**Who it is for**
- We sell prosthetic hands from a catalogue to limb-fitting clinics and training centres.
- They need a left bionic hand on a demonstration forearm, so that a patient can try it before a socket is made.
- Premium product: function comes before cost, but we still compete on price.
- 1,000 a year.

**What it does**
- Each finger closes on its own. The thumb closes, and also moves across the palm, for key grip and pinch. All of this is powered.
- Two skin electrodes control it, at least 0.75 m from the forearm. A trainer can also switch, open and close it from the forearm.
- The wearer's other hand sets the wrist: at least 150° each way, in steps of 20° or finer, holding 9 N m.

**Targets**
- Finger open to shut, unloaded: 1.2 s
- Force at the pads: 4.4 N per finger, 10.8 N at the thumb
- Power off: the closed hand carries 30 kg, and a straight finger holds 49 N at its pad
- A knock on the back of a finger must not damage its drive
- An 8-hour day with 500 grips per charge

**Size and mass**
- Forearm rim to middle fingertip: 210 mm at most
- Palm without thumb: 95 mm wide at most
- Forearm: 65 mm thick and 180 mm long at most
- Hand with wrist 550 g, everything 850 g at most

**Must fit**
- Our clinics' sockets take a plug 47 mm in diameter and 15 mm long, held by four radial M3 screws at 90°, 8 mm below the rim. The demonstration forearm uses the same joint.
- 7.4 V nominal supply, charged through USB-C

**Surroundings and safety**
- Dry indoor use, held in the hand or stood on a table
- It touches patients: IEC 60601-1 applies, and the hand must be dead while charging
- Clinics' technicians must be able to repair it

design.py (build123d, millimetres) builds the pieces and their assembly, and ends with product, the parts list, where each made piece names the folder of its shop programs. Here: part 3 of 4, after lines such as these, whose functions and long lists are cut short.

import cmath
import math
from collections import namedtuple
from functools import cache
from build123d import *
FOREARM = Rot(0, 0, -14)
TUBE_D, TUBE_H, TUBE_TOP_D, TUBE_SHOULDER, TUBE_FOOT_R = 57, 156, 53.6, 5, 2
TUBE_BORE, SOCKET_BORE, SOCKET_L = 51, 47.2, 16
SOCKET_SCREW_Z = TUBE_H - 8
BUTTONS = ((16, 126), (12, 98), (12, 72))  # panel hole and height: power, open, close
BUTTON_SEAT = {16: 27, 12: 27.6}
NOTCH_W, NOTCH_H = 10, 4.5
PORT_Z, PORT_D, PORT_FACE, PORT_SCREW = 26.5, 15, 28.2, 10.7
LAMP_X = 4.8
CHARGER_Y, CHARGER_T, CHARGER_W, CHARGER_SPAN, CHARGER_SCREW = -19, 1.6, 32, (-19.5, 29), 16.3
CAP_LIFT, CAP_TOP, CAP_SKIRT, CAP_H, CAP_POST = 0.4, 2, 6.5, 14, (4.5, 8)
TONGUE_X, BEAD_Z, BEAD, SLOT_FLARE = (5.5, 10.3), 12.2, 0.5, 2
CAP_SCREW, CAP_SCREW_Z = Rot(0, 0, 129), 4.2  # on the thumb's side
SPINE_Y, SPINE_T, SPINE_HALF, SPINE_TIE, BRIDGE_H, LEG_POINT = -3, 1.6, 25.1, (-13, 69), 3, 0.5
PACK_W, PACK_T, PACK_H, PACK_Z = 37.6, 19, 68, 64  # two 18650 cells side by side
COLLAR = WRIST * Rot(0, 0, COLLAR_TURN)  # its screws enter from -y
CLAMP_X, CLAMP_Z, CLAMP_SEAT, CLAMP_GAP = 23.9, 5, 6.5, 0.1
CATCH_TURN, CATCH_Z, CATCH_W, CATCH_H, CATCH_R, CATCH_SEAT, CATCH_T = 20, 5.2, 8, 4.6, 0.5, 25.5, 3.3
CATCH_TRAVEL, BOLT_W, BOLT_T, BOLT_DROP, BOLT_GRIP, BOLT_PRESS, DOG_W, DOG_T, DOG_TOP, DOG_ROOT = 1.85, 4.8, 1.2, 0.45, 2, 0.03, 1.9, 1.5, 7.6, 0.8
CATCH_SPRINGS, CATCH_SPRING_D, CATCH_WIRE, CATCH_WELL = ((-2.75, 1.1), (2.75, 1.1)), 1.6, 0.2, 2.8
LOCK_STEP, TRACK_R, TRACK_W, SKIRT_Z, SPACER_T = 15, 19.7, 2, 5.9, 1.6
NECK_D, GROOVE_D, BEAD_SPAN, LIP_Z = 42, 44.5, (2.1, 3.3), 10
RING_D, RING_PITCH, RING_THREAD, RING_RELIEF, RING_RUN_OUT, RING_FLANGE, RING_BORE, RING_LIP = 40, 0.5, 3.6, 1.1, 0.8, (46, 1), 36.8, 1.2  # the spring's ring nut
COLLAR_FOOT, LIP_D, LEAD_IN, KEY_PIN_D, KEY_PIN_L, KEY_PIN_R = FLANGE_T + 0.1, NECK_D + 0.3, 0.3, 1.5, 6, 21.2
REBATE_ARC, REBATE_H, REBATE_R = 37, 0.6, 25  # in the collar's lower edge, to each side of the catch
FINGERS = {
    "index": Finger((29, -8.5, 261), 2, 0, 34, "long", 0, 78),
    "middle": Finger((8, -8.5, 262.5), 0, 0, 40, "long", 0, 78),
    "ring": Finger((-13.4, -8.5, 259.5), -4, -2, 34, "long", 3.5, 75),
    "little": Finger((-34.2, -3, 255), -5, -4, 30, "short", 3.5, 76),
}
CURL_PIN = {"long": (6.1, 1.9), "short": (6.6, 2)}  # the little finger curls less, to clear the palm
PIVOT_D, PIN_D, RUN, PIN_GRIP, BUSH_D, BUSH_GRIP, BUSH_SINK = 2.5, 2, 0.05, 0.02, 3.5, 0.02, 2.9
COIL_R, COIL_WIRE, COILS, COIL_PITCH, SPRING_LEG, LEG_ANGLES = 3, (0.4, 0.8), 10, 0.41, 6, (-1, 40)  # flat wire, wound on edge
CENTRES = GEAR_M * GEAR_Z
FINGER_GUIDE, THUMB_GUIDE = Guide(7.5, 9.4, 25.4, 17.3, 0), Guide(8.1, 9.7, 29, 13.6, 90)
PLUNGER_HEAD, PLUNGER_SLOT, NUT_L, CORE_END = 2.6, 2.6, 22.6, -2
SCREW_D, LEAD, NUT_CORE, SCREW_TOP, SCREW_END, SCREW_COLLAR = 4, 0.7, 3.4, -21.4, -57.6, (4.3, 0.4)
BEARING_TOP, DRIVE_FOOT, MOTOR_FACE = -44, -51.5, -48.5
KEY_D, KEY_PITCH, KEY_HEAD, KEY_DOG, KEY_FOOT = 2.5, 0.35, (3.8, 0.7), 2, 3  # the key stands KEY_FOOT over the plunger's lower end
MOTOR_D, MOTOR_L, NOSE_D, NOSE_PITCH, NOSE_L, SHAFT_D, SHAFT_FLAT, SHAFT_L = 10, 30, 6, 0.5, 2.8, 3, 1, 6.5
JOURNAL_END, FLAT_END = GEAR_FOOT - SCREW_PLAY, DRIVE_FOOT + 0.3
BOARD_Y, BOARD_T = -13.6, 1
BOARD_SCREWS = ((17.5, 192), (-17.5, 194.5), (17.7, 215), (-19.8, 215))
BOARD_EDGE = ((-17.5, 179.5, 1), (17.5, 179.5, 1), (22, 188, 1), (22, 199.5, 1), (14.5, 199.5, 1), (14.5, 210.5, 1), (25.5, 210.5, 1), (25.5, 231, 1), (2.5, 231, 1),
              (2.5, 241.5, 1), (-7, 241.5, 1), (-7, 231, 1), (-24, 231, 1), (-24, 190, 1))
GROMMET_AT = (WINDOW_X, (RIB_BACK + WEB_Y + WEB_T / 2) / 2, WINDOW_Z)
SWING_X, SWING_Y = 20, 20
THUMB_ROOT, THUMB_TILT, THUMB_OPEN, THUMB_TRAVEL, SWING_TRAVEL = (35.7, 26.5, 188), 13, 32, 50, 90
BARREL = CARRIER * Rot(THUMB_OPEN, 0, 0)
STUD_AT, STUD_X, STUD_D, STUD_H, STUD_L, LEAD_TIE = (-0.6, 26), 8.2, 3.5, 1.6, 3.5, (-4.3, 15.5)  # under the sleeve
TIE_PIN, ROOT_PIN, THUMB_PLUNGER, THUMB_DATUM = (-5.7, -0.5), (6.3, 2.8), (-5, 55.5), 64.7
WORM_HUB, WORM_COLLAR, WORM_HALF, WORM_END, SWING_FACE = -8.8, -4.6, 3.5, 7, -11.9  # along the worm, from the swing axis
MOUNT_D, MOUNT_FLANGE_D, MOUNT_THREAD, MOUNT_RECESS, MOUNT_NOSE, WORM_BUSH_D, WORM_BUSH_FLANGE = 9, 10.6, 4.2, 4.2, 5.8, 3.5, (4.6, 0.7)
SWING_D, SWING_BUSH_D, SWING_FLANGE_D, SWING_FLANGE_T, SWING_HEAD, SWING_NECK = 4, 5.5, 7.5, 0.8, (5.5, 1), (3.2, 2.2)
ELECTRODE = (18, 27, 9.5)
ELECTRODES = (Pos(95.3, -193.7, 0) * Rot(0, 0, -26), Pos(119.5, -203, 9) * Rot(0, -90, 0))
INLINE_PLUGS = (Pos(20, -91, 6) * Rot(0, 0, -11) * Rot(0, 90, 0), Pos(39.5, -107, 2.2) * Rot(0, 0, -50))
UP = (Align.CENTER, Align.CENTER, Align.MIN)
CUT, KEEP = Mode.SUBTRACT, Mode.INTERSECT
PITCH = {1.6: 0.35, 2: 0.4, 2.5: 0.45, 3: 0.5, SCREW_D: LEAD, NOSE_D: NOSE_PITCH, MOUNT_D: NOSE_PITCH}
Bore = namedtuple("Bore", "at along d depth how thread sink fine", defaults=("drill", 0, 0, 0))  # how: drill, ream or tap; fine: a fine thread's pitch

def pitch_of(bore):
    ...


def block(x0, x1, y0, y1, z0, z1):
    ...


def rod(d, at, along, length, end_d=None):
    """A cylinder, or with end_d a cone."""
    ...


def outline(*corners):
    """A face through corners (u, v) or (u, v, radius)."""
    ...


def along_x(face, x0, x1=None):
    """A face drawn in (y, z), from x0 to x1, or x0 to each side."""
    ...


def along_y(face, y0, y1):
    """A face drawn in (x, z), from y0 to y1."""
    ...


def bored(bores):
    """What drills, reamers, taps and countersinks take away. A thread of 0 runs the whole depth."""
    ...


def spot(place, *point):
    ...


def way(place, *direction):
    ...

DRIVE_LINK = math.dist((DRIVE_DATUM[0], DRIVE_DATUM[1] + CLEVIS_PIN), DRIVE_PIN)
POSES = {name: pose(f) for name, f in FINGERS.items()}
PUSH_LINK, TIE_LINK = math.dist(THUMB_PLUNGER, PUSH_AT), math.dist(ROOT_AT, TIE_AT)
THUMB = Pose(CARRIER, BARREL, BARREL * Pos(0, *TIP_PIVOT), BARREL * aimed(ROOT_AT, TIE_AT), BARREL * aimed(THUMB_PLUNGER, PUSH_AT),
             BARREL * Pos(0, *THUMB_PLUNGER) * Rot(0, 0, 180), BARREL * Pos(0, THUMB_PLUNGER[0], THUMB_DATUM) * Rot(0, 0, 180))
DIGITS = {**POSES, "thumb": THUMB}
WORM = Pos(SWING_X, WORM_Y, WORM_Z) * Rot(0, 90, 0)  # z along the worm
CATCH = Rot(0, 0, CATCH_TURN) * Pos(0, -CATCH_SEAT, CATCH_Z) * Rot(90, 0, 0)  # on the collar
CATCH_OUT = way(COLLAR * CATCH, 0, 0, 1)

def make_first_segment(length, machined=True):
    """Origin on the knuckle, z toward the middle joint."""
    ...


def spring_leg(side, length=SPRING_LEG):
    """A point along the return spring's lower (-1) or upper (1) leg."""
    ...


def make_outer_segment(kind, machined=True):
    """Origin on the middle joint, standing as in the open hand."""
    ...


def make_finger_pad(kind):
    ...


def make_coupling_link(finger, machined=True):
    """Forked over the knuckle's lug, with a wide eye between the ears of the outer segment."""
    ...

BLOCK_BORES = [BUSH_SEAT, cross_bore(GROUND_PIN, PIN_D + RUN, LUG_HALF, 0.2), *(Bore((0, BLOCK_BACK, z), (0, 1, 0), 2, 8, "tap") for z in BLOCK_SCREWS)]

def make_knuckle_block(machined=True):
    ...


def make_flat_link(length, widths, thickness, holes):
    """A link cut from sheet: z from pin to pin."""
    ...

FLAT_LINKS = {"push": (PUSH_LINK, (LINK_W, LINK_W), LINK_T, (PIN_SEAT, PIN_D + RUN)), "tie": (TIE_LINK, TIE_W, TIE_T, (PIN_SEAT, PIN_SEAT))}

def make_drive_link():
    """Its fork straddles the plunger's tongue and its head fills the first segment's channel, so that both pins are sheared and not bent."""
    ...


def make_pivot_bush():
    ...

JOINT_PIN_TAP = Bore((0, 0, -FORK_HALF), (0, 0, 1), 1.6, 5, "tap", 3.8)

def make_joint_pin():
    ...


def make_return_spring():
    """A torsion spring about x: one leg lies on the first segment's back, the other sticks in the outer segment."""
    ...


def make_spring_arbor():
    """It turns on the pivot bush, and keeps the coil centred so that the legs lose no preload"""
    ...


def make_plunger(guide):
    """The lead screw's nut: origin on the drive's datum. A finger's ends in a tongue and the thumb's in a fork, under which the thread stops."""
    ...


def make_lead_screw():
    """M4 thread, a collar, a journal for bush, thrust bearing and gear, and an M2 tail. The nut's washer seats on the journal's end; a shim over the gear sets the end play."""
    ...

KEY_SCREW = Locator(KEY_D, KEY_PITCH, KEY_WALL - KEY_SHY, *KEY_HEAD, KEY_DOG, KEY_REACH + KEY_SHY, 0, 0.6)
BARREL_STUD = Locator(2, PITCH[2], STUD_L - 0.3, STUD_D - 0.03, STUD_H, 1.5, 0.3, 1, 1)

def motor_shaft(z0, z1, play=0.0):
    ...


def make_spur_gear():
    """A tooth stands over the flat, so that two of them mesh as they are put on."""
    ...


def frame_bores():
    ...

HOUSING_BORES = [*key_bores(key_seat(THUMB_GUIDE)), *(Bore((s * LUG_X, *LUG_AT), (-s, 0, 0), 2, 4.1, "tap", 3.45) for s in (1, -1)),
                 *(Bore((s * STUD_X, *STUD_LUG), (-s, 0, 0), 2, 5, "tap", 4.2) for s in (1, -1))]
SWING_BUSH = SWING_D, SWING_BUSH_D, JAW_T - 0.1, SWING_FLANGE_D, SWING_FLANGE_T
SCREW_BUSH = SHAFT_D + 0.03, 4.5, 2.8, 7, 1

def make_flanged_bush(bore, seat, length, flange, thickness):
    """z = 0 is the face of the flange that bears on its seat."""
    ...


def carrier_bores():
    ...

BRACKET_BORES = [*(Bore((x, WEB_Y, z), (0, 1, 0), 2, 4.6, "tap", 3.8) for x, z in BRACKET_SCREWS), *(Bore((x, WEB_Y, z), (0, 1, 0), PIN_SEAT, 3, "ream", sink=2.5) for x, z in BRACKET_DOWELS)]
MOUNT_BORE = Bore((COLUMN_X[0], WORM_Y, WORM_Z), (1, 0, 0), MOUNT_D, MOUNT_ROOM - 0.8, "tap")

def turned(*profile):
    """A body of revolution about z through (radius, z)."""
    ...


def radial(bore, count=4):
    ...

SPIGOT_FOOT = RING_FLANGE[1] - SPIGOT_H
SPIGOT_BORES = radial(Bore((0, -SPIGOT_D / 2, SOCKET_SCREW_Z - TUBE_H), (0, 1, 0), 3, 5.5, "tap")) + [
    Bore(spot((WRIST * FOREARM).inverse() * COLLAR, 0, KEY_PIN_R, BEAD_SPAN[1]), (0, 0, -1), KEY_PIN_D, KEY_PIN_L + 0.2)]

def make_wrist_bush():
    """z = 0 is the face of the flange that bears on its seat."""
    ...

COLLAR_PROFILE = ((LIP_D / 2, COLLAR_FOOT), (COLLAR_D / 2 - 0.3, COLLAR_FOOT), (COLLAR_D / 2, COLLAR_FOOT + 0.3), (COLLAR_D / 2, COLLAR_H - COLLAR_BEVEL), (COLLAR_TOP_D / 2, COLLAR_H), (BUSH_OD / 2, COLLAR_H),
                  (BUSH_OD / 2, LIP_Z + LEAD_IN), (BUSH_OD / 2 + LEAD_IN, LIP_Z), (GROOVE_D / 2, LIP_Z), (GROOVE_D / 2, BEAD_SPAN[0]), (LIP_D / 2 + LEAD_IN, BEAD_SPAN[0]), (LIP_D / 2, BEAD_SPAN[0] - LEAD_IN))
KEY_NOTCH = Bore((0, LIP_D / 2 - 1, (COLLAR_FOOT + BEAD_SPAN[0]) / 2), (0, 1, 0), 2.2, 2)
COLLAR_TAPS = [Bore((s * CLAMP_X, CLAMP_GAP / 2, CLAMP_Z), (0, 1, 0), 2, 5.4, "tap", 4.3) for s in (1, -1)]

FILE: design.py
def make_collar_half(front):
    """The collar is a split clamp; the front half takes the screws' heads and the catch."""
    with BuildPart() as half:
        add(turned(*COLLAR_PROFILE))
        add(block(-30, 30, -30, -CLAMP_GAP / 2, 0, 20) if front else block(-30, 30, CLAMP_GAP / 2, 30, 0, 20), mode=KEEP)
        if front:
            add([rod(d, (s * CLAMP_X, -y, CLAMP_Z), (0, -1, 0), 20) for s in (1, -1) for d, y in ((2.2, 0), (4, CLAMP_SEAT))], mode=CUT)
            with BuildSketch(Plane(CATCH).offset(-CATCH_TRAVEL)):
                RectangleRounded(CATCH_W + 2 * RUN, CATCH_H + 2 * RUN, CATCH_R + RUN)
            extrude(amount=4, mode=CUT)
            with BuildSketch(Plane(CATCH)), Locations((0, -BOLT_DROP)):
                SlotOverall(BOLT_W + 2 * RUN, BOLT_T + 2 * RUN)
            extrude(amount=-4, mode=CUT)
            with BuildSketch():
                SlotArc(Edge.make_circle(REBATE_R + 2, start_angle=CATCH_TURN - 90 - REBATE_ARC, end_angle=CATCH_TURN - 90 + REBATE_ARC), 4)
            extrude(amount=COLLAR_FOOT + REBATE_H, mode=CUT)
        else:
            add(bored([*COLLAR_TAPS, KEY_NOTCH]), mode=CUT)
    return half.part


def make_wrist_catch():
    """The button that frees the wrist; z points out of the collar. Its back has the bolt's socket and two wells for springs"""
    with BuildPart() as catch:
        with BuildSketch():
            RectangleRounded(CATCH_W, CATCH_H, CATCH_R)
        extrude(amount=CATCH_T)
        chamfer(catch.edges().group_by(Axis.Z)[-1], 0.3)
        with BuildSketch(), Locations((0, -BOLT_DROP)):
            SlotOverall(BOLT_W - BOLT_PRESS, BOLT_T - BOLT_PRESS)
        extrude(amount=BOLT_GRIP, mode=CUT)
        with BuildSketch(), Locations(*CATCH_SPRINGS):
            Circle(CATCH_SPRING_D / 2 + RUN)
        extrude(amount=CATCH_WELL, mode=CUT)
    return catch.part


DOG_BACK = math.sqrt(GROOVE_D ** 2 - DOG_W ** 2) / 2 - CATCH_SEAT


def make_catch_bolt():
    """In the catch's frame. It goes through the collar from inside, and the springs draw its dog up to the collar's bore"""
    with BuildPart() as bolt:
        with BuildSketch(Plane.XY.offset(DOG_BACK - DOG_T)), Locations((0, -BOLT_DROP)):
            SlotOverall(BOLT_W, BOLT_T)
        extrude(amount=BOLT_GRIP + DOG_T - DOG_BACK)
        with BuildSketch(Plane.XY.offset(DOG_BACK)), Locations((0, -BOLT_DROP)):
            Rectangle(DOG_W, DOG_TOP - CATCH_Z + BOLT_DROP, align=(Align.CENTER, Align.MIN))
        extrude(amount=-DOG_T)
        fillet([edge for edge in bolt.edges().filter_by(Axis.Z) if abs(edge.center().X) < DOG_W / 2 + 0.1 and edge.center().Y < BOLT_T], DOG_ROOT)
    return bolt.part


def make_catch_spring():
    """A compression spring at its fitted length"""
    return make_ring(CATCH_SPRING_D - 2 * CATCH_WIRE, CATCH_SPRING_D, CATCH_TRAVEL + CATCH_WELL)


# ---- Forearm
CAP_PILOT = Bore(spot(CAP_SCREW, 0, -TUBE_BORE / 2, CAP_SCREW_Z), way(CAP_SCREW, 0, 1, 0), 1.7, 7)
TUBE_SCREW_BORES = [*radial(Bore((0, -TUBE_D / 2, SOCKET_SCREW_Z), (0, 1, 0), 3.2, 6, sink=6)), *(Bore((0, -TUBE_D / 2, PORT_Z + s * PORT_SCREW), (0, 1, 0), 2.3, 4, sink=4.2) for s in (1, -1)),
                    Bore(spot(CAP_SCREW, 0, -TUBE_D / 2, CAP_SCREW_Z), CAP_PILOT.along, 2.3, 4, sink=4.2)]


def make_forearm_tube():
    r, bore, land = TUBE_D / 2, TUBE_BORE / 2, TUBE_H - SOCKET_L
    with BuildPart() as tube:
        add(turned((bore + 0.5, 0), (r, 0, TUBE_FOOT_R), (r, TUBE_H - TUBE_SHOULDER, 10), (TUBE_TOP_D / 2, TUBE_H), (SOCKET_BORE / 2 + 0.5, TUBE_H), (SOCKET_BORE / 2, TUBE_H - 0.5), (SOCKET_BORE / 2, land), (bore, land),
                   (bore, BEAD_Z + 1.25), (bore + BEAD + 0.1, BEAD_Z + 1.25), (bore + BEAD + 0.1, BEAD_Z - 0.75), (bore, BEAD_Z - 0.75), (bore, 0.5)))
        for d, z in BUTTONS:
            add([rod(d + 0.2, (0, 0, z), (0, 1, 0), r), rod(d + 2.4, (0, BUTTON_SEAT[d], z), (0, 1, 0), 3)], mode=CUT)
        add([rod(PORT_D + 0.2, (0, 0, PORT_Z), (0, -1, 0), r + 1), *bored(TUBE_SCREW_BORES)], mode=CUT)
        add(along_y(outline((-NOTCH_W / 2, -1), (NOTCH_W / 2, -1), (NOTCH_W / 2, NOTCH_H, 1.6), (-NOTCH_W / 2, NOTCH_H, 1.6)), 0, 30), mode=CUT)
    return tube.part


def cap_slots():
    """What leaves four tongues and two low skirts, with flared slots for the cradle's legs."""
    (near, far), skirt, (a, b), top = TONGUE_X, TONGUE_X[1] + 2, (SPINE_Y - 0.15, SPINE_Y + SPINE_T + 0.15), CAP_H + 1
    middle = outline((-near, CAP_TOP), (near, CAP_TOP), (near + 0.25, top), (-near - 0.25, top))
    legs = outline((a, CAP_TOP), (b, CAP_TOP), (b + 0.05, CAP_TOP + 1.5), (b + SLOT_FLARE, CAP_SKIRT + 0.1), (a - SLOT_FLARE, CAP_SKIRT + 0.1), (a - 0.05, CAP_TOP + 1.5))
    side = outline((far + 0.25, CAP_TOP), (skirt, CAP_TOP), (skirt + 0.1, CAP_SKIRT), (40, CAP_SKIRT), (40, top), (far, top))
    return [along_y(middle, -40, 40), along_x(legs, 40), *(Rot(0, 0, turn) * along_y(side, -40, 40) for turn in (0, 180))]


def make_base_cap():
    """Four tongues snap into the tube's groove, and a screw beside the leads keeps the cap in when they are pulled.
    A tab in the leads' notch keys the cap and levers it out; two posts take the leads' ties"""
    bore, catch = TUBE_BORE / 2, BEAD_Z - 0.75
    with BuildPart() as cap:
        add(turned((0, CAP_LIFT), (bore - 0.3, CAP_LIFT), (bore - 0.05, catch), (bore + BEAD - 0.03, catch + 0.28), (bore + BEAD, BEAD_Z), (bore - 0.4, CAP_H), (bore - 1.4, CAP_H), (bore - 1.7, CAP_TOP), (0, CAP_TOP)))
        with BuildSketch(Plane.XY.offset(CAP_TOP)), Locations((0, bore)):
            Rectangle(NOTCH_W - 0.4, 3)
        extrude(amount=-1, taper=3)
        add(cap_slots(), mode=CUT)
        add([rod(3.6, (s * CAP_POST[0], CAP_POST[1], CAP_TOP), (0, 0, 1), 9.6, 2.8) for s in (1, -1)])
        with BuildSketch(Plane.XY.offset(CAP_TOP)), Locations(CAP_SCREW * Pos(0, 3.7 - bore)):
            RectangleRounded(4.6, 5.4, 0.6)
        extrude(amount=CAP_SKIRT - CAP_TOP, taper=1)
        add(bored([CAP_PILOT]), mode=CUT)
    return cap.part


def bridge_window():
    """The way under the bridge that the wrist harness is tied to."""
    x, z = SPINE_TIE
    return block(x - 1.8, x + 1.8, SPINE_Y, SPINE_Y + SPINE_T + BRIDGE_H - 1.2, z - 2.3, z + 2.3)


def make_battery_cradle():
    """A spine on two legs, with shelves and cheeks round the pack and two fins against the far wall; trapped between cap and shoulder"""
    top, side = TUBE_H - SOCKET_L - 0.4, PACK_W / 2 + 0.1
    with BuildPart() as cradle:
        with BuildSketch(Plane.XZ.offset(-SPINE_Y)):
            add(outline((-SPINE_HALF, CAP_TOP), (-18.5, CAP_TOP), (-18.5, PACK_Z - 5, 6), (18.5, PACK_Z - 5, 6), (18.5, CAP_TOP), (SPINE_HALF, CAP_TOP), (SPINE_HALF, top), (17, top, 1), (17, top - 5, 2), (-17, top - 5, 2), (-17, top, 1), (-SPINE_HALF, top)))
        extrude(amount=-SPINE_T)
        chamfer(cradle.edges().filter_by(Axis.X).group_by(Axis.Z)[0], LEG_POINT)
        with BuildSketch(Plane.XZ.offset(-SPINE_Y - SPINE_T)), Locations(SPINE_TIE):
            Rectangle(2.6, 7)
        extrude(amount=-BRIDGE_H)
        add(bridge_window(), mode=CUT)
        with BuildSketch(Plane.XZ.offset(-SPINE_Y - SPINE_T)), Locations((-22, top - 16), (22, top - 16)):
            Rectangle(1.4, 24)
        extrude(amount=-13, taper=1)
        with BuildSketch(Plane.XZ.offset(-SPINE_Y)):
            with Locations(*((s * (side + 0.75), 74) for s in (1, -1))):
                Rectangle(1.5, 128)
            with Locations(*((s * 10.5, z) for s in (1, -1) for z in (PACK_Z - 0.85, PACK_Z + PACK_H + 0.85))):
                Rectangle(10, 1.7)
        extrude(amount=11, taper=1)
    return cradle.part


INSERT_BACK = TUBE_BORE / 2 + CHARGER_Y - 1.9


def insert_hollows():
    """The recess behind the insert's face and the pilots of its four screws"""
    return [rod(PORT_D - 2.8, (0, 0, INSERT_BACK - 0.1), (0, 0, 1), 2.7, PORT_D - 3), *(rod(1.85, (0, s * y, -1), (0, 0, 1), 9, 1.65) for s in (1, -1) for y in (CHARGER_SCREW, PORT_SCREW))]


def make_charging_insert():
    """z points out of the tube from the charger board; y is up. The slot takes a USB-C socket."""
    with BuildPart() as insert:
        with BuildSketch(Plane.XY.offset(INSERT_BACK)):  # a strap along the tube's wall
            SlotCenterToCenter(2 * CHARGER_SCREW, 7, rotation=90)
        extrude(amount=3)
        add(rod(TUBE_BORE, (0, -30, CHARGER_Y), (0, 1, 0), 60), mode=KEEP)
        add(rod(PORT_D, (0, 0, INSERT_BACK), (0, 0, 1), PORT_FACE + CHARGER_Y - INSERT_BACK + 0.1, PORT_D - 0.15))
        add(rod(2 * PORT_FACE, (0, -30, CHARGER_Y), (0, 1, 0), 60), mode=KEEP)
        add([rod(4.6, (0, s * y, z), (0, 0, 1), INSERT_BACK + 0.1 - z, 4.8) for s in (1, -1) for y, z in ((CHARGER_SCREW, 0), (PORT_SCREW, 2))])
        add(insert_hollows(), mode=CUT)
        with BuildSketch():
            SlotOverall(9.2, 3.5, rotation=90)
            with Locations((LAMP_X, 0), (-LAMP_X, 0)):
                RectangleRounded(1.6, 3.8, 0.4)
        extrude(amount=12, mode=CUT)
    return insert.part


def make_charger_board():
    with BuildPart() as board:
        with BuildSketch():
            with Locations((0, sum(CHARGER_SPAN) / 2)):
                RectangleRounded(CHARGER_W, CHARGER_SPAN[1] - CHARGER_SPAN[0], 2)
            with Locations((0, CHARGER_SCREW), (0, -CHARGER_SCREW)):
                Circle(1.2, mode=CUT)
        extrude(amount=CHARGER_T)
    return board.part


def make_main_board():
    with BuildPart() as board:
        with BuildSketch():
            add(outline(*BOARD_EDGE))
            with Locations(*BOARD_SCREWS):
                Circle(1.1, mode=CUT)
        extrude(amount=BOARD_T)
    return board.part


# ---- Bought parts
def make_screw(d, length, head_d, head_h, head, recess="cross"):
    """head: cap, pan, sunk (the length counts from its top) or none."""
    r, rim, top = d / 2, head_d / 2, head_h * (head in ("cap", "pan"))
    crown = {"cap": ((r, 0), (rim, 0), (rim, top, 0.2)), "pan": ((r, 0), (rim, 0), (rim, top, 0.55 * head_h)), "sunk": ((r, r - rim), (rim, 0)), "none": ((r, 0),)}[head]
    with BuildPart() as screw:
        add(turned((0, -length), (0.76 * r, -length), (r, 0.12 * d - length), *crown, (0, top)))
        with BuildSketch(Plane.XY.offset(top)):
            if recess == "hex":
                RegularPolygon(d * {"cap": 0.38, "sunk": 0.32, "none": 0.22}[head], 6, major_radius=False)
            elif recess == "slot":
                Rectangle(0.28 * d, head_d + 1)
            else:
                Rectangle(d, 0.24 * d)
                Rectangle(0.24 * d, d)
        extrude(amount=-(0.25 if recess == "slot" else 0.45) * d, mode=CUT)
    return screw.part


def make_nut(d, flats, height):
    with BuildPart() as nut:
        with BuildSketch():
            RegularPolygon(flats / 2, 6, major_radius=False)
            Circle(d / 2, mode=CUT)
        extrude(amount=height)
    return nut.part


def make_dowel(d, length):
    with BuildPart() as dowel:
        Cylinder(d / 2, length, align=UP)
        chamfer(dowel.edges().filter_by(GeomType.CIRCLE), d / 10)
    return dowel.part


def make_ring(bore, outside, height):
    """The room that a washer, a bearing's ring or race, a tolerance ring or a wave spring takes up"""
    with BuildPart() as ring:
        Cylinder(outside / 2, height, align=UP)
        Hole(bore / 2)
    return ring.part


def make_gearmotor():
    """Gearhead, coreless motor and encoder; the shaft leaves the threaded nose toward -z."""
    r = MOTOR_D / 2
    return turned((SHAFT_D / 2 + 0.02, -NOSE_L), (NOSE_D / 2, -NOSE_L), (NOSE_D / 2, 0), (r, 0), (r, 10), (r - 0.3, 10.2), (r, 10.4), (r, 26.5), (r - 0.3, 26.7), (r - 0.3, MOTOR_L, 0.5), (0, MOTOR_L), (0, 4), (2.52, 4), (2.52, 2), (SHAFT_D / 2 + 0.02, 2))


def make_motor_shaft():
    with BuildPart() as shaft:
        add([motor_shaft(-SHAFT_L, -NOSE_L), rod(SHAFT_D, (0, 0, -NOSE_L), (0, 0, 1), NOSE_L + 3), rod(5, (0, 0, 2.03), (0, 0, 1), 1.94)])
    return shaft.part


BUTTON_DEPTH = {16: 19, 12: 15}


def make_push_button(d):
    r = d / 2
    return turned((0, -BUTTON_DEPTH[d]), (r - 1.5, -BUTTON_DEPTH[d]), (r - 1.5, -10), (r, -10), (r, 0), (r + 1, 0), (r + 1, 0.6), (r, 1.5), (r - 1.6, 1.5), (r - 1.6, 0.8), (r - 2.2, 0.8), (r - 2.2, 1.6 + (d < 16), 0.4), (0, 1.6 + (d < 16)))


def make_battery():
    with BuildPart() as pack:
        with BuildSketch():
            SlotOverall(PACK_W, PACK_T)
        extrude(amount=PACK_H)
        fillet(pack.edges().filter_by(Plane.XY), 1)
    return pack.part


def make_usb_socket():
    """An upright USB-C receptacle: mouth 8.34 x 2.56, tongue 6.69 x 0.7."""
    with BuildPart() as socket:
        with BuildSketch():
            SlotOverall(8.94, 3.16, rotation=90)
        extrude(amount=9)
        with BuildSketch(Plane.XY.offset(9)):
            SlotOverall(8.34, 2.56, rotation=90)
        extrude(amount=-6.2, mode=CUT)
        Box(0.7, 6.69, 7.5, align=UP)
    return socket.part


def make_electrode():
    """Contacts down; the ribbon leaves a slot in the back toward -y."""
    width, length, height = ELECTRODE
    with BuildPart() as electrode:
        with BuildSketch(Plane.XY.offset(0.4)):
            RectangleRounded(width, length, 3)
        extrude(amount=height - 0.4)
        fillet(electrode.edges().filter_by(Plane.XY), 1)
        with BuildSketch(Plane.XY.offset(2.4)):
            RectangleRounded(width + 1, length + 1, 3)
            RectangleRounded(width - 0.5, length - 0.5, 2.8, mode=CUT)
        extrude(amount=0.3, mode=CUT)
        with BuildSketch():
            SlotOverall(13, 3.5)
            with Locations((0, 9), (0, -9)):
                SlotOverall(8, 4)
        extrude(amount=0.5)
        add([block(-2.4, 2.4, -length / 2, -6, height - 2.6, height), block(-4, 4, -11.6, -10.6, height - 1, height)], mode=CUT)
        add([block(-2.2, 2.2, s * (length / 2 - 2.2), s * length, 3.5, height) for s in (1, -1)], mode=CUT)
        add([rod(3.4, (0, 5.5, height - 0.6), (0, 0, 1), 1), block(-1.3, 1.3, 5.2, 5.8, height - 1.2, height)], mode=CUT)
    return electrode.part


def make_inline_plug():
    """A mated three-way wire-to-wire pair along y."""
    with BuildPart() as plug:
        Box(7.8, 18, 3.6)
        add([block(-4.6, 4.6, -3, 8, -2.2, 2.2), block(-6, 6, -3, 1, -2.2, 1.2), block(-4.3, 4.3, -9, -8.2, -2.2, 2.2)])
    return plug.part


# ---- Wiring but for the electrodes' leads
MOTOR_SOCKETS = ((19.3, 227.6, 180), (7.4, 227.6, 180), (-11, 227.6, 180), (-20.5, 224.2, 270), (11.1, 205, 90), (-14.3, 185.7, 90))  # x, z and turn on the main board
WRIST_SOCKET, WRIST_PLUG = (0.8, 184), (-13, 9, 106)
WRIST_NETS = ("VM", "VM", "VM", "GND", "GND", "GND", "EMG1", "EMG2", "OPEN", "CLOSE")
BATTERY_NETS = ("BAT", "BAT", "GND", "GND", "NTC")
BUTTON_NETS = ("GATE", "RUN", "OPEN", "GND", "CLOSE", "GND")


def motor_nets(n):
    """Each end of the winding has two wires and two contacts, which bear its stall current."""
    return f"MA{n}", f"MA{n}", f"MB{n}", f"MB{n}", "GND", "+3V3", f"HALLA{n}", f"HALLB{n}"


def electrode_nets(n):
    return "VE", f"EMG{n}", "GND"


LEADS = (((10, 34), (28, 28), (42, 13), (50, -16), (50, -39, 2), (43, -65, 2), (31, -94), (13, -119), (-10, -140), (-34, -156), (-58, -159), (-86, -152), (-108, -139), (-121, -119), (-122, -100, 2.5),
          (-117, -71), (-106, -39), (-101, -12), (-88, 1), (-64, 4), (-39, -7), (-20, -25), (4, -38), (18, -53), (22, -70, 5)),
         ((14, 30), (27, 24), (38, 11), (45, -10), (46, -34), (42, -56), (32, -81), (21, -103), (3, -116), (-26, -127), (-59, -134), (-80, -129), (-103, -117), (-123, -94), (-148, -71), (-166, -50),
          (-168, -31), (-154, -9), (-136, 3), (-103, 9), (-72, 14), (-52, 7), (-33, -10, 2.2), (-12, -29, 2.2), (18, -34), (40, -45, 3.6), (52, -63, 2), (53, -87)))
LEAD_LENGTHS = ((657, 218), (728, 232))
RIBBONS = (((16, -111, 5), (12, -130, 3), (4, -155), (-3, -174), (-3, -195), (6, -214), (22, -228, 2), (42, -231), (64, -226, 3), (82, -214, 7)),
           ((26, -120), (18, -133), (12, -156), (13, -183), (17, -209), (27, -232), (44, -245), (62, -249), (84, -243, 3), (101, -233, 6), (110, -221, 9)))


def wires(nets, plug, unit, sizes, first=1):
    """One wire a net, from pin first of a plug onward to a unit's pins in turn. sizes: (gauge and colour, amps)."""
    return [[net, f"{plug}.{first + k}", f"{unit}.{k + 1}", *size] for k, (net, size) in enumerate(zip(nets, sizes))]


def lead(copy, place, at, out, pitch):
    return {"on": copy, "by": "lead", "at": spot(place, *at), "out": way(place, *out), "row": way(place, 1, 0, 0), "pitch": pitch}


def motor_harnesses():
    sizes = [("AWG30 PTFE red", 0.85)] * 2 + [("AWG30 PTFE black", 0.85)] * 2 + [(f"AWG32 PTFE {colour}", amps) for colour, amps in (("green", 0.01), ("brown", 0.01), ("yellow", 0.001), ("white", 0.001))]
    tails = [p.drive * Pos(0, -CENTRES, MOTOR_FACE + MOTOR_L) for p in DIGITS.values()] + [WORM * Pos(0, 0, SWING_FACE - MOTOR_L) * Rot(0, 180, 0)]
    exits = [(0, 0, 0)] * 5 + [(-1.5, -1.5, 0)]
    down = way(BARREL, 0, 0, -1)
    thumb = {"guide": {"by": "glue", "on": "Thumb drive housing-1", "at": spot(BARREL, -5.2, -7.5, 39), "along": down},
             # A tie's head has no room under the sleeve: here the lead is laced through a slot in the barrel, and the lacing glued
             "root": {"by": "glue", "on": "Thumb barrel-1", "at": spot(BARREL, -7.4, LEAD_TIE[0] + 1.7, LEAD_TIE[1]), "along": down, "after": "Thumb barrel-1"},
             "window": {"by": "Lead grommet-1", "at": GROMMET_AT, "along": [0, -1, 0], "after": "Lead grommet-1"}}
    ways = ([22, (26.5, -8.5, 234), (22, -15, 237.5)], [19, (8.2, -9, 236.5), (8.4, -14, 237.3)], [21, (-11.4, -8, 235), (-12, -13, 237.5)], [25, (-31.5, -4, 228), (-31, -10.5, 226)],
            None, [29, (-27, 4, 180.5), (-26.5, -6, 182)])
    # Where the thumb's lead flexes past the tie link, it has a sleeve.
    thumb_runs = [["motor", 30, spot(BARREL, -2, 3, 52), spot(BARREL, -5.8, -3, 51.5), spot(BARREL, -5.3, -7.6, 46), "guide", 25, "root"],
                  {"via": ["root", 52, spot(BARREL, -8.3, 4, 6), spot(BARREL, -6.5, 13, 4), (SWING_X - 2, SWING_Y - 1, 199.5), "window"], "cover": "sleeve"}, ["window", 22, (18.5, -9, 204), "board"]]
    return [{"name": f"Motor {n}", "after": "Gearmotor-5" if n == 5 else "Main board-1",
             "ends": {"motor": lead(f"Gearmotor-{n}", tail, at, (0, 0, 1), 0.7),
                      "board": {"board": "Main board-1", "ref": f"J{n}", "after": "Swing set screw-1" if n == 5 else "Pan screw-1", "keyed": "each lead reaches its own socket only"}},
             "holds": thumb if n == 5 else {}, "runs": thumb_runs if n == 5 else [["motor", *via, "board"]], "wires": wires(motor_nets(n), "board", "motor", sizes)}
            for n, (tail, at, via) in enumerate(zip(tails, exits, ways), 1)]

def forearm_harnesses():
    at, down = lambda *point: spot(FOREARM, *point), [0, 0, -1]
    socket = lambda ref, **more: {"board": "Charger board-1", "ref": ref, **more}
    signals = [(f"AWG28 silicone {colour}", 0.001) for colour in ("white", "grey", "green", "yellow")]
    cores = [("AWG26 silicone red", 1.05)] * 3 + [("AWG26 silicone black", 1.05)] * 3 + signals
    pair = lambda up: {"by": "Micro-Fit 2x5", "at": at(*WRIST_PLUG), "out": [0, 0, up], "row": way(FOREARM, 0, 1, 0)}
    buttons = dict(zip(("power", "open", "close"), zip(("Power button-1", "Grip button-1", "Grip button-2"), BUTTONS)))
    return [
        # The hand parts from the forearm at a plug pair, which is mated above the tube's rim. The forearm's lead is tied to the cradle on the bench, and reaches out of both ends of the tube.
        {"name": "Wrist", "after": "Knuckle bar-1", "ends": {"hand": {"board": "Main board-1", "ref": "J7"}, "plug": pair(1) | {"mates": "Forearm.plug", "after": "@hand"}},
         "holds": {"bridge": {"tie": "Palm frame-1", "at": [0, 1, 177], "along": down, "after": "Pan screw-1"}},
         "runs": [["hand", 11.2, "bridge", 75, at(4, 2, 158), at(-8, 9, 140), "plug"]], "wires": wires(WRIST_NETS, "plug", "hand", cores)},
        {"name": "Forearm", "after": "Battery pack-1", "ends": {"arm": socket("J3"), "plug": pair(-1) | {"mates": "Wrist.plug", "after": "@hand"}},
         "holds": {"spine": {"tie": "Battery cradle-1", "at": at(SPINE_TIE[0], BRIDGE_H + 0.8, SPINE_TIE[1]), "along": down}},
         "runs": [["plug", 85, at(-12, 13, 84), at(0, 5, 84), at(4, 4, 100), at(-7, 3, 98), at(-12, 3, 82), "spine", 85, at(-12, 8, 50), at(-6, 15, 32), at(0, 10, 42), "arm"]], "wires": wires(WRIST_NETS, "arm", "plug", cores)},
        # The leads of battery and buttons reach 55 to 65 mm out of the tube's foot. They are plugged there, and their slack folds in behind the charger board.
        {"name": "Battery", "after": "Battery pack-1", "ends": {"pack": lead("Battery pack-1", FOREARM, (0, SPINE_Y - 3, PACK_Z), down, 1.8), "plug": socket("J2")},
         "runs": [["pack", 120, at(3, 4, 57), at(2, 17, 52), at(0, 19, 30), at(-8, 14, 21), at(-16, 9, 27), at(-13, 3, 39), "plug"]],
         "wires": wires(BATTERY_NETS, "plug", "pack", [("AWG22 silicone red", 1.6)] * 2 + [("AWG22 silicone black", 1.6)] * 2 + [("AWG26 silicone yellow", 0.001)])},
        {"name": "Buttons", "after": "Grip button nut-1",
         "ends": {name: lead(copy, FOREARM, (0, BUTTON_SEAT[d] - BUTTON_DEPTH[d], z), (0, -1, 0), 3) for name, (copy, (d, z)) in buttons.items()} | {"plug": socket("J4", fitted_in_place=True)},
         "holds": {"upper": {"at": at(10, 4, 82), "along": down}, "lower": {"at": at(13, 8, 56), "along": down}},
         "runs": [["power", 55, "upper", 28, "lower", 110, at(15, 11, 36), at(13, 13, 20), at(7, 17, 24), at(7, 15, 44), at(10, 4, 44), "plug"], ["open", 26, at(4, 4, 97), "upper"], ["close", 25, "lower"]],
         "wires": [wire for k, name in enumerate(buttons) for wire in wires(BUTTON_NETS[2 * k:], "plug", name, [signals[k + 1], ("AWG28 silicone black", 0.001)], 2 * k + 1)]}]


def electrode_harnesses():
    laid = lambda points: [(*point, 0.7)[:3] for point in points]
    harnesses = []
    for n, (place, plug, side, (long, short)) in enumerate(zip(ELECTRODES, INLINE_PLUGS, (-1, 1), LEAD_LENGTHS), 1):
        inline = lambda end: {"on": f"Inline plug-{n}", "drawn": f"Inline plug-{n}", "by": "JST PH 3", "at": spot(plug, 0, 9 * end, 0), "out": way(plug, 0, end, 0), "row": way(plug, 1, 0, 0), "keyed": "by a label"}
        harnesses += [
            {"name": f"Electrode lead {n}", "after": "Insert screw-1", "ends": {"arm": {"board": "Charger board-1", "ref": f"J{4 + n}", "keyed": "by a label"}, "inline": inline(1)},
             "holds": {"post": {"tie": "Base cap-1", "at": spot(FOREARM, side * CAP_POST[0], CAP_POST[1] + 2.6, 9), "along": way(FOREARM, 0, 0.2, -1)}},
             "runs": [{"via": ["arm", 29, spot(FOREARM, 7.5 * side, 6, 14.5), "post", long, spot(FOREARM, 2.2 * side, TUBE_BORE / 2 + 1, 3), *laid(LEADS[n - 1]), "inline"], "cover": "bonded"}],
             "wires": wires(electrode_nets(n), "arm", "inline", [("AWG26 black", 0.001)] * 3)},
            {"name": f"Electrode ribbon {n}", "ends": {"inline": inline(-1), "sensor": lead(f"Electrode-{n}", place, (0, -6, ELECTRODE[2] - 1.5), (0, -1, 0), 1.1)},
             "runs": [{"via": ["inline", short, *laid(RIBBONS[n - 1]), "sensor"], "cover": "grey bonded"}], "wires": wires(electrode_nets(n), "inline", "sensor", [("AWG28 grey", 0.001)] * 3)}]
    return harnesses


# ---- What the shop needs to know
SATIN, GREEN, WHITE = "#969183 satin nickel", "#6f7660 rubber", "white plastic"
CAST, BAR_ALLOY, STAINLESS = "aluminium A356", "aluminium 6061-T6", "stainless steel 304"
BRONZE, GEAR_STEEL = "phosphor bronze", "case-hardening steel 16MnCr5"
FIRST = dict(zip(DIGITS, ("First segment-1", "Middle first segment-1", "First segment-2", "Little first segment-1", "Thumb barrel-1")))
OUTER = dict(zip(DIGITS, ("Outer segment-1", "Outer segment-2", "Outer segment-3", "Little outer segment-1", "Thumb tip-1")))
PAD = dict(zip(DIGITS, ("Finger pad-1", "Finger pad-2", "Finger pad-3", "Little finger pad-1", "Thumb pad-1")))
COUPLER = dict(zip(DIGITS, ("Coupling link-1", "Middle coupling link-1", "Coupling link-2", "Little coupling link-1", "Thumb tie link-1")))
PLUNGER = dict(zip(DIGITS, ("Plunger nut-1", "Plunger nut-2", "Plunger nut-3", "Plunger nut-4", "Thumb plunger nut-1")))
PAD_POINT = {"long": (21, 39), "short": (21.5, 26)}  # where a fingertip presses
GEARMOTOR = "coreless DC gear motor 10 mm 7.4 V 3 W, 16:1, 1500 rpm, with Hall encoder"


def made(folder, material, finish, bores=(), **more):
    return {"folder": folder, "material": material, "finish": finish, "threads": tapped(bores), **more}


def dowel(d, length):
    return {"bought": f"dowel pin ISO 8734 {d}x{length} C1, hardened stainless", "material": "stainless steel 420", "finish": "stainless steel", "grams": round(0.0061 * d * d * length, 2)}


def tapped(bores):
    return [{"male": False, "d": b.d, "pitch": pitch_of(b), "from": b.at, "to": Vector(b.at) + Vector(b.along) * (b.thread or b.depth)} for b in bores if b.how == "tap"]


def thread(d, pitch, z0, z1, male=True):
    return {"male": male, "d": d, "pitch": pitch, "from": [0, 0, z0], "to": [0, 0, z1]}


def motor_thread(place):
    return Bore(spot(place, 0, -CENTRES, MOTOR_FACE), way(place, 0, 0, -1), NOSE_D, MOTOR_FACE - DRIVE_FOOT, "tap")


def copies(name, *numbers):
    return [f"{name}-{n}" for n in numbers]


def put(names, direction=None, travel=30):
    return {"put": [names] if isinstance(names, str) else names, **({"from": direction, "travel": travel} if direction is not None else {})}


def pieces():
    return {
        "Forearm tube": made("forearm_tube", "ABS", WHITE),
        "Base cap": made("base_cap", "PA12", WHITE),
        "Battery cradle": made("battery_cradle", "PA12", "black plastic"),
        "Charging insert": made("charging_insert", "PC-ABS", "#b9805f plastic"),
        "Charger board": made("charger_board", "FR4", "green plastic"),
        "Wrist spigot": made("wrist_spigot", BAR_ALLOY, "anodised aluminium", threads=[*tapped(SPIGOT_BORES), thread(RING_D, RING_PITCH, SPIGOT_FOOT, SPIGOT_FOOT + RING_THREAD, False)]),
        "Spring nut": made("spring_nut", BAR_ALLOY, "anodised aluminium", threads=[thread(RING_D, RING_PITCH, SPIGOT_FOOT + RING_THREAD, SPIGOT_FOOT + RING_RELIEF)]),
        "Wrist hub": made("wrist_hub", BAR_ALLOY, "black anodised aluminium"),
        "Wrist bush": made("wrist_bush", "acetal (POM)", "black plastic"),
        "Friction washer": made("friction_washer", "acetal (POM)", "black plastic"),
        "Collar front half": made("collar_front", BAR_ALLOY, SATIN),
        "Collar rear half": made("collar_rear", BAR_ALLOY, SATIN, COLLAR_TAPS),
        "Wrist catch": made("wrist_catch", "stainless steel 303", "stainless steel"),
        "Catch bolt": made("catch_bolt", "stainless steel 420", "stainless steel"),
        "Catch spring": made("catch_spring", STAINLESS, "stainless steel"),
        "Wrist spacer": made("wrist_spacer", "acetal (POM)", "black plastic"),
        "Palm frame": made("palm_frame", CAST, "nickel", frame_bores() + [motor_thread(p.drive) for p in POSES.values()]),
        "Knuckle bar": made("knuckle_bar", CAST, SATIN),
        "Knuckle block": made("knuckle_block", CAST, SATIN, BLOCK_BORES),
        "Main board": made("main_board", "FR4", "green plastic"),
        "Back shell": made("back_shell", "PC-ABS", WHITE),
        "Mode button": made("mode_button", "TPU", "#3b443c rubber"),
        "Palm shell": made("palm_shell", "PA6-GF30", "#9a978d plastic"),
        "Palm cover": made("palm_cover", "silicone", GREEN),
        "Thumb boot": made("thumb_boot", "silicone", GREEN),
        "First segment": made("first_segment", CAST, SATIN),
        "Middle first segment": made("first_segment_middle", CAST, SATIN),
        "Little first segment": made("first_segment_little", CAST, SATIN),
        "Outer segment": made("outer_segment", CAST, SATIN),
        "Little outer segment": made("outer_segment_little", CAST, SATIN),
        "Finger pad": made("finger_pad", "silicone", GREEN),
        "Little finger pad": made("finger_pad_little", "silicone", GREEN),
        "Coupling link": made("coupling_link", STAINLESS, "stainless steel"),
        "Middle coupling link": made("coupling_link_middle", STAINLESS, "stainless steel"),
        "Little coupling link": made("coupling_link_little", STAINLESS, "stainless steel"),
        "Drive link": made("drive_link", "stainless steel 303", "stainless steel"),
        "Return spring": made("return_spring", "spring steel", "blackened steel", flexible=True),
        "Spring arbor": made("spring_arbor", "acetal (POM)", "black plastic"),
        "Pivot bush": made("pivot_bush", BRONZE, "bronze"),
        "Joint pin": made("joint_pin", "stainless steel 303", "stainless steel", [JOINT_PIN_TAP]),
        **{name: made(folder, BRONZE, "nickel", threads=[thread(SCREW_D, LEAD, -guide.plunger, NUT_L - guide.plunger, False)])
           for name, folder, guide in (("Plunger nut", "plunger_nut", FINGER_GUIDE), ("Thumb plunger nut", "plunger_nut_thumb", THUMB_GUIDE))},
        "Key screw": made("key_screw", STAINLESS, "stainless steel", threads=[thread(KEY_D, KEY_PITCH, -KEY_SCREW.length, -KEY_PITCH)]),
        "Barrel stud": made("barrel_stud", "stainless steel 303", "stainless steel", threads=[thread(2, PITCH[2], -BARREL_STUD.length, -BARREL_STUD.relief)]),
        "Fork pin": made("fork_pin", "stainless steel 420", "stainless steel"),
        "Screw bush": made("screw_bush", BRONZE, "bronze"),
        "Push pin": made("push_pin", "stainless steel 420", "stainless steel"),
        "Lead screw": made("lead_screw", "stainless steel 17-4 PH H1025", "stainless steel", threads=[thread(SCREW_D, LEAD, SCREW_TOP, BEARING_TOP + SCREW_COLLAR[1]), thread(2, PITCH[2], SCREW_END, JOURNAL_END)]),
        "Spur gear": made("spur_gear", "brass C360", "brass"),
        "Lead grommet": made("lead_grommet", "silicone", "black rubber"),
        "Thumb bracket": made("thumb_bracket", BAR_ALLOY, "aluminium", [*BRACKET_BORES, MOUNT_BORE]),
        "Thumb carrier": made("thumb_carrier", STAINLESS, "stainless steel", carrier_bores()),
        "Swing shaft": made("swing_shaft", "stainless steel 420", "stainless steel"),
        "Swing bush": made("swing_bush", BRONZE, "bronze"),
        "Worm": made("worm", GEAR_STEEL, "blackened steel"),
        "Worm wheel": made("worm_wheel", BRONZE, "bronze"),
        "Worm sleeve": made("worm_sleeve", BRONZE, "bronze", threads=[thread(NOSE_D, NOSE_PITCH, 0, MOUNT_RECESS - 0.8, False), thread(MOUNT_D, NOSE_PITCH, SWING_FLANGE_T + MOUNT_THREAD, 2 * SWING_FLANGE_T)]),
        "Worm bush": made("worm_bush", BRONZE, "bronze"),
        "Thumb drive housing": made("thumb_housing", CAST, "nickel", HOUSING_BORES + [motor_thread(Location())]),
        "Thumb barrel": made("thumb_barrel", CAST, SATIN),
        "Thumb tip": made("thumb_tip", CAST, SATIN),
        "Thumb pad": made("thumb_pad", "silicone", GREEN),
        "Thumb push link": made("thumb_push_link", STAINLESS, "stainless steel"),
        "Thumb tie link": made("thumb_tie_link", STAINLESS, "stainless steel"),
        "Gearmotor": {"bought": GEARMOTOR, "material": "steel", "finish": "steel", "grams": 10, "threads": [thread(NOSE_D, NOSE_PITCH, 0, -NOSE_L)]},
        "Gearmotor shaft": {"bought": GEARMOTOR, "material": "steel", "finish": "steel", "grams": 0.7},
        "Thrust bearing washer": {"bought": "thrust ball bearing F3-8M", "material": "steel", "finish": "steel", "grams": 0.3},
        "Thrust bearing race": {"bought": "thrust ball bearing F3-8M", "material": "steel", "finish": "steel", "grams": 0.6},
        "Tolerance ring": {"bought": "tolerance ring 6 x 4, slipping at 1 N m", "material": "stainless steel", "finish": "steel", "grams": 0.1},
        "Wave spring": {"bought": "nested wave spring 34 x 39, free height 5, 220 N at 2.5", "material": "spring steel", "finish": "steel", "grams": 3},
        "Battery pack": {"bought": "lithium-ion battery pack 2S 18650 7.4 V 2600 mAh with protection, balancer and thermistor", "finish": "blue plastic", "material": "PVC", "grams": 98},
        "Power button": {"bought": "latching push button switch 16 mm 24 V 2 A", "material": "stainless steel", "finish": "stainless steel", "grams": 11, "threads": [thread(16, 1, 0, -10)]},
        "Grip button": {"bought": "momentary push button switch 12 mm 24 V 2 A", "material": "stainless steel", "finish": "stainless steel", "grams": 6, "threads": [thread(12, 0.75, 0, -10)]},
        "Power button nut": {"bought": "panel nut M16x1", "material": "brass", "finish": "nickel", "grams": 2, "threads": [thread(16, 1, 0, 2.5, False)]},
        "Grip button nut": {"bought": "panel nut M12x0.75", "material": "brass", "finish": "nickel", "grams": 1, "threads": [thread(12, 0.75, 0, 2.5, False)]},
        "Charging socket": {"bought": "USB-C receptacle, upright, 5 V 3 A", "material": "stainless steel", "finish": "blackened steel", "grams": 0.8},
        "Electrode": {"bought": "myoelectric skin electrode sensor with amplifier, 5 to 19 V", "material": "ABS", "finish": "#d8d2c8 plastic", "grams": 4.4},
        "Inline plug": {"bought": "JST PH 3 wire-to-wire plug pair", "material": "PA6", "finish": WHITE, "grams": 0.7},
        "Knuckle pin": dowel(2.5, 14),
        "Link pin": dowel(2, 6),
        "Clevis pin": dowel(2, 6),
        "Curl pin": dowel(2, 8),
        "Drive pin": dowel(2, 12),
        "Tie pin": dowel(2, 14),
        "Thumb root pin": dowel(2.5, 20),
        "Bracket dowel": dowel(2, 6),
        "Bar dowel": dowel(2, 6),
        "Collar key": {"bought": "spring pin ISO 8752 1.5x6", "material": "stainless steel", "finish": "stainless steel", "grams": 0.05},
        "Joint screw": {"bought": "slotted pan head screw ISO 1580 M1.6x3", "material": "stainless steel", "finish": "stainless steel", "grams": 0.1, "threads": [thread(1.6, PITCH[1.6], 0, -3)]},
        "Swing set screw": {"bought": "ISO4026 M2x3"},
        "Gear shim": {"bought": "shim washer DIN 988 3x6x0.3, picked from 0.1 to 0.5", "material": "spring steel", "finish": "steel", "grams": 0.05},
        "Gear washer": {"bought": "flat washer M2, 2.2x5x1", "material": "stainless steel", "finish": "stainless steel", "grams": 0.12},
        "Gear nut": {"bought": "thin hexagon nut DIN 439 M2", "material": "stainless steel", "finish": "stainless steel", "grams": 0.1, "threads": [thread(2, PITCH[2], 0, 1.2, False)]},
        "Hub screw": {"bought": "ISO4762 M3x8"},
        "Bar screw": {"bought": "ISO10642 M2x8"},
        "Post screw": {"bought": "ISO10642 M2.5x12"},
        "Pan screw": {"bought": "ISO7045 M2x5"},
        "Bracket screw": {"bought": "ISO4762 M2x16"},
        "Barrel screw": {"bought": "ISO4762 M2x4"},
        "Collar screw": {"bought": "ISO4762 M2x10"},
        "Tapping screw": {"bought": "TAPPING 2.2x6.5"},
        "Socket screw": {"bought": "countersunk cross-head screw DIN 965 M3x8", "material": "stainless steel", "finish": "stainless steel", "grams": 0.5, "threads": [thread(3, 0.5, -1.5, -8)]},
        "Insert screw": {"bought": "countersunk tapping screw DIN 7982 2.2x8", "material": "stainless steel", "finish": "stainless steel", "grams": 0.2, "threads": [thread(2.2, -0.8, -1, -8)]},
    }


def drive_steps(n, p):
    """Bearings, lead screw, motor and gears of drive n. Thrust bearing, bush, thread, guide, keyway and teeth get the worm's synthetic PTFE grease (NLGI 2) as they go in."""
    up, down = way(p.drive, 0, 0, 1), way(p.drive, 0, 0, -1)
    sideways = lambda drop, *names: {"put": list(names), "path": [down * drop, way(p.drive, 0, -30, 0)]}
    bush, thrust_bearing = [f"Screw bush-{n}"], [f"Thrust bearing race-{n}", f"Thrust bearing washer-{n}"]
    upper, lower = (thrust_bearing, bush) if p is THUMB else (bush, thrust_bearing)
    return [put(upper, up, 40), sideways(4, *lower), put(f"Lead screw-{n}", up, 50), sideways(6.5, f"Gear shim-{n}"), sideways(6.5, f"Spur gear-{n}"), sideways(3, f"Gear washer-{n}"), sideways(3, f"Gear nut-{n}"),
            put([f"Gearmotor-{n}", f"Gearmotor shaft-{n}"], up, 50), sideways(4, f"Spur gear-{n + 5}")]


def mechanism():
    """Bodies, joins, joints, loops, couples and drives of the five digits."""
    m = {key: [] for key in ("joins", "joints", "loops", "couples", "drives", "springs")} | {"bodies": {}}
    for n, (name, p) in enumerate(DIGITS.items(), 1):
        thumb, across, up = name == "thumb", way(p.first, -1, 0, 0), way(p.drive, 0, 0, 1)
        first, outer, coupler, link, plunger, screw, rotor = (f"{name} {part}" for part in ("first", "outer", "coupler", "link", "plunger", "screw", "rotor"))
        ground, housing, frame = ("carrier", first, "Thumb drive housing-1") if thumb else ("palm", "palm", "Palm frame-1")
        root_pin, tip_pin = ("Thumb root pin-1", "Push pin-1") if thumb else (f"Knuckle pin-{n}", f"Curl pin-{n}")
        bearing = f"Screw bush-{n}"
        hinge = lambda joint, on, moves, at, axis=across, **more: {"name": joint, "type": "hinge", "on": on, "moves": moves, "at": at, "axis": axis, **more}
        m["bodies"] |= {
            first: [FIRST[name], root_pin, f"Joint pin-{n}", f"Joint screw-{n}"],
            outer: [OUTER[name], PAD[name], f"Pivot bush-{n + 5}", tip_pin],
            coupler: copies("Thumb tie link", 1, 2) + copies("Tie pin", 1, 2) if thumb else [COUPLER[name], f"Link pin-{n}"],
            link: ["Thumb push link-1", "Fork pin-1"] if thumb else [f"Drive link-{n}", f"Clevis pin-{n}", f"Drive pin-{n}"],
            plunger: [PLUNGER[name]],
            screw: [f"Lead screw-{n}", f"Spur gear-{n}", f"Gear shim-{n}", f"Gear washer-{n}", f"Gear nut-{n}", f"Thrust bearing washer-{n}"],
            rotor: [f"Gearmotor shaft-{n}", f"Spur gear-{n + 5}"]}
        m["bodies"].setdefault(housing, []).extend([f"Gearmotor-{n}", f"Key screw-{n}", bearing, f"Thrust bearing race-{n}"])
        pressed = [(root_pin, FIRST[name]), (f"Pivot bush-{n}", "Thumb carrier-1" if thumb else f"Knuckle block-{n}"), (f"Pivot bush-{n + 5}", OUTER[name]), (tip_pin, OUTER[name]),
                   (bearing, frame), *((pin, m["bodies"][link][0]) for pin in m["bodies"][link][1:]),
                   *([(pin, tie) for pin in copies("Tie pin", 1, 2) for tie in copies("Thumb tie link", 1, 2)] if thumb else [(f"Link pin-{n}", COUPLER[name])])]
        m["joins"] += [[*pair, "press"] for pair in pressed] + [[PAD[name], OUTER[name], "overmould"]]
        # The gearhead bears no pressing force, so its gear slides on the flat; the glue is retaining compound, which lets go for repair
        m["joins"].append([f"Spur gear-{n + 5}", f"Gearmotor shaft-{n}", "glue"])
        m["joints"] += [
            hinge(name, ground, first, p.first.position, range=[THUMB_OPEN - THUMB_TRAVEL, THUMB_OPEN] if thumb else [-FINGERS[name].bent, FINGERS[name].travel - FINGERS[name].bent]),
            hinge(f"{name} tip", first, outer, p.outer.position),
            hinge(coupler, ground, coupler, p.coupler.position),
            {"name": plunger, "type": "slide", "on": housing, "moves": plunger, "at": p.plunger.position, "axis": up},
            hinge(link, plunger, link, p.link.position),
            hinge(screw, housing, screw, spot(p.drive, 0, 0, MOTOR_FACE), up),
            hinge(rotor, housing, rotor, spot(p.drive, 0, -CENTRES, MOTOR_FACE), up)]
        # A finger's drive pin lies in a slot, at whose end the return spring keeps it
        m["loops"] += [{"between": [coupler, outer], "at": spot(p.outer, 0, *(TIE_PIN if thumb else CURL_PIN[FINGERS[name].tip])), "axis": across},
                       {"between": [link, outer if thumb else first], "at": spot(p.link, 0, 0, PUSH_LINK if thumb else DRIVE_LINK), "axis": across}]
        m["couples"] += [{"follows": screw, "drive": plunger, "ratio": -360 / LEAD, "between": [f"Lead screw-{n}", PLUNGER[name]]},
                         {"follows": rotor, "drive": screw, "ratio": -1, "between": copies("Spur gear", n + 5, n)}]
        # 1.5 mN m rated and 3.8 at the current limit, through 16:1 and the greased screw at 24%, push 51 and 130 N on a lever of 13 mm (thumb 15). Speeds are without load.
        m["drives"].append({"joint": name, "by": [f"Gearmotor-{n}", f"Gearmotor shaft-{n}"], "rated": 0.77 if thumb else 0.66, "peak": 1.95 if thumb else 1.6, "speed": 67 if thumb else 78})
        if not thumb:
            m["bodies"][outer] += [f"Return spring-{n}", f"Spring arbor-{n}"]
            legs = [spot(p.outer, *spring_leg(s)) for s in (-1, 1)]
            m["springs"].append({"copy": f"Return spring-{n}", "from": [first, legs[0]], "to": [outer, legs[1]]})
    return m


def order():
    """Every pivot's running bore and side faces get the drives' grease, after its bush is pressed in and before its pin is; so do the swing bushes.
    The pads are moulded on; cover and boot are stretched on. The cover's wrist band and edges are rolled back for the back shell, and then buttoned to it"""
    X, Y, Z = Vector(1, 0, 0), Vector(0, 1, 0), Vector(0, 0, 1)
    group = lambda name, *steps: {"group": name, "steps": list(steps)}
    hand = [put("Palm frame-1"), *(step for n, p in enumerate(POSES.values(), 1) for step in drive_steps(n, p))]
    hand += [group("swing", put("Thumb bracket-1"), put(copies("Bracket dowel", 1, 2), -Y, 10), put("Worm bush-1", -X),
                   *({"put": [f"Swing bush-{n}"], "path": [Z * lift, Y * 20]} for n, lift in ((1, 4), (2, -4))),
                   group("swing motor", put(["Gearmotor-6", "Gearmotor shaft-6"]), put("Worm sleeve-1", X, 10), put("Worm-1", X, 10)), put("@swing motor", -X)),
             put("@swing", Y), put(copies("Bracket screw", 1, 2), -Y), put(copies("Bar dowel", 1, 2), -Y, 10),
             put("Knuckle bar-1", -Y), put(copies("Post screw", *range(1, 7)), -Y), put("Main board-1", -Y), put(copies("Pan screw", 1, 2, 3, 4), -Y),
             group("hub", put("Wrist hub-1"), put("Wrist bush-2", Z, 10)), put("@hub", -Z), put(copies("Hub screw", 1, 2, 3, 4), -Z),
             put("Palm shell-1", Y, 50), put(copies("Pan screw", 5, 6, 7), Y)]
    for n, (name, p) in enumerate(POSES.items(), 1):
        side = way(p.base, 1, 0, 0)
        hand += [group(name, put(f"Knuckle block-{n}"), put(f"Pivot bush-{n}", side, 15), put(COUPLER[name], way(p.coupler, 0, 0, 1), 15), put(f"Link pin-{n}", side, 15),
                       {"put": [FIRST[name]], "path": [way(p.coupler, 0, -1.5, 6), way(p.coupler, 0, 0, 50)]}, put(f"Knuckle pin-{n}", side, 20),
                       group(f"{name} spring", put(f"Return spring-{n}"), put(f"Spring arbor-{n}", side, 10)),
                       group(f"{name} tip", put(OUTER[name]), put(PAD[name], way(p.outer, 0, 1, 0)), put(f"@{name} spring", way(p.outer * Rot(-LEG_ANGLES[1], 0, 0), 0, 0, -1), 20), put(f"Pivot bush-{n + 5}", side, 15)),
                       put(f"@{name} tip", way(p.first, 0, 0, 1), 15), put(f"Joint pin-{n}", side, 20), put(f"Joint screw-{n}", -side, 10), put(f"Curl pin-{n}", side, 15),
                       put(f"Drive link-{n}", way(p.base, 0, 0, -1), 20), put(f"Drive pin-{n}", side, 20),
                       put(f"Plunger nut-{n}", way(p.base, 0, 0, -1), 10), put(f"Clevis pin-{n}", side, 15)),
                 put(f"@{name}", way(p.base, 0, 0, 1), 50), put(copies("Bar screw", 2 * n - 1, 2 * n), way(p.base, 0, -1, 0)), put(f"Key screw-{n}", way(p.base, 0, 1, 0))]
    side, up = way(BARREL, 1, 0, 0), way(BARREL, 0, 0, 1)
    hand += [put("Palm cover-1", Y, 60),
             group("thumb", put("Thumb drive housing-1"), *drive_steps(5, THUMB), put(PLUNGER["thumb"], up, 35), put("Key screw-5", side, 10), put("Thumb push link-1", up, 10), put("Fork pin-1", -side, 15),
                   put("Thumb barrel-1", up, 80), *(put([f"Barrel stud-{n}", f"Barrel screw-{n}"], side * s, 10) for n, s in ((1, 1), (2, -1))), put(copies("Thumb tie link", 1, 2), way(THUMB.coupler, 0, 0, -1), 75),
                   group("thumb tip", put("Thumb tip-1"), put("Thumb pad-1", way(BARREL, 0, 1, 0)), put("Pivot bush-10", side, 15)), put("@thumb tip", up, 15),
                   put("Joint pin-5", side, 20), put("Joint screw-5", -side, 10), put("Push pin-1", -side, 20), put("Tie pin-2", side, 20),
                   group("carrier", put("Thumb carrier-1"), put("Tolerance ring-1", -Z, 10), put("Worm wheel-1", -Z, 10), put("Pivot bush-5", side, 20)), put("@carrier", -up),
                   put("Thumb root pin-1", side), put("Tie pin-1", side)),
             put("@thumb", Y), put("Swing shaft-1", Z, 25), put("Swing set screw-1", Y, 10), put("Lead grommet-1", -Y), put("Thumb boot-1", up, 120),
             group("back", put("Back shell-1"), put("Mode button-1", Y)), put("@back", -Y, 40), put(copies("Tapping screw", 1, 2), Y), put("Pan screw-8", -Y),
             group("spigot", put("Wrist spigot-1"), put("Collar key-1", Z, 10), put("Wrist bush-1", Z), put("Wrist spacer-1", Z)), put("@spigot", -Z),
             group("collar", put("Collar front half-1"), put("Catch bolt-1", -CATCH_OUT, 10), put(copies("Catch spring", 1, 2), CATCH_OUT, 10), put("Wrist catch-1", CATCH_OUT, 15)),
            # The front half turns a little as it goes on, so that the dog enters its notch squarely.
            put("@collar", way(COLLAR, 0, -1, 0)) | {"turn": {"at": spot(COLLAR, (TRACK_R + TRACK_W) / math.sin(math.radians(CATCH_TURN)), 0, 0), "axis": Z, "angle": 2}},
            put("Collar rear half-1", way(COLLAR, 0, 1, 0)),
            put(copies("Collar screw", 1, 2), way(COLLAR, 0, -1, 0)), put("Friction washer-1", -Z), put("Wave spring-1", -Z), put("Spring nut-1", -Z)]
    front = way(FOREARM, 0, 1, 0)
    inside = lambda names, back: {"put": names, "path": [front * back, Z * -150]}
    return [put("Forearm tube-1"), put(["Power button-1", *copies("Grip button", 1, 2)], front), inside(["Power button nut-1"], -20), inside(copies("Grip button nut", 1, 2), -20),
            group("battery", put("Battery cradle-1"), put("Battery pack-1", -front)), put("@battery", -Z, 150),
            group("charger", put("Charger board-1"), put("Charging socket-1", -front), put("Charging insert-1", -front), put(copies("Tapping screw", 3, 4), front)),
            inside(["@charger"], 5), put(copies("Insert screw", 1, 2), -front), put("Base cap-1", -Z), put("Insert screw-3", way(FOREARM * CAP_SCREW, 0, -1, 0), 15),
            group("hand", *hand), put("@hand", Z), *(put(f"Socket screw-{n + 1}", way(FOREARM * Rot(0, 0, 90 * n), 0, -1, 0), 15) for n in range(4)),
            put(copies("Inline plug", 1, 2), Z), put(copies("Electrode", 1, 2), Z)]


if __name__ == "__main__":
    ON_X, ON_MINUS_X, ON_Y, ON_MINUS_Y, OVER = Rot(0, 90, 0), Rot(0, -90, 0), Rot(-90, 0, 0), Rot(90, 0, 0), Rot(0, 180, 0)
    index, middle, ring, little = fingers = list(POSES.values())
    digits = list(DIGITS.values())
    first_segment, coupling_link = make_first_segment(FINGERS["index"].length), make_coupling_link(FINGERS["index"])
    outer_segment, finger_pad, knuckle_block, return_spring = make_outer_segment("long"), make_finger_pad("long"), make_knuckle_block(), make_return_spring()
    drive_link, tie_link, pivot_bush, joint_pin, spring_arbor = make_drive_link(), make_flat_link(*FLAT_LINKS["tie"]), make_pivot_bush(), make_joint_pin(), make_spring_arbor()
    plunger, lead_screw, spur_gear, gearmotor, shaft = make_plunger(FINGER_GUIDE), make_lead_screw(), make_spur_gear(), make_gearmotor(), make_motor_shaft()
    screw_bush, swing_bush = make_flanged_bush(*SCREW_BUSH), make_flanged_bush(*SWING_BUSH)
    wrist_bush, electrode, inline_plug, grip_button, grip_nut = make_wrist_bush(), make_electrode(), make_inline_plug(), make_push_button(12), make_nut(12, 14, 2.5)
    knuckle_pin, link_pin, curl_pin, drive_pin, tie_pin = make_dowel(PIVOT_D, 14), *(make_dowel(PIN_D, length) for length in (6, 8, 12, 14))

    joint_screw, pan_screw, tapping_screw = make_screw(1.6, 3, 3.2, 1, "pan", "slot"), make_screw(2, 5, 4, 1.6, "pan"), make_screw(2.2, 6.5, 4.2, 1.8, "pan")
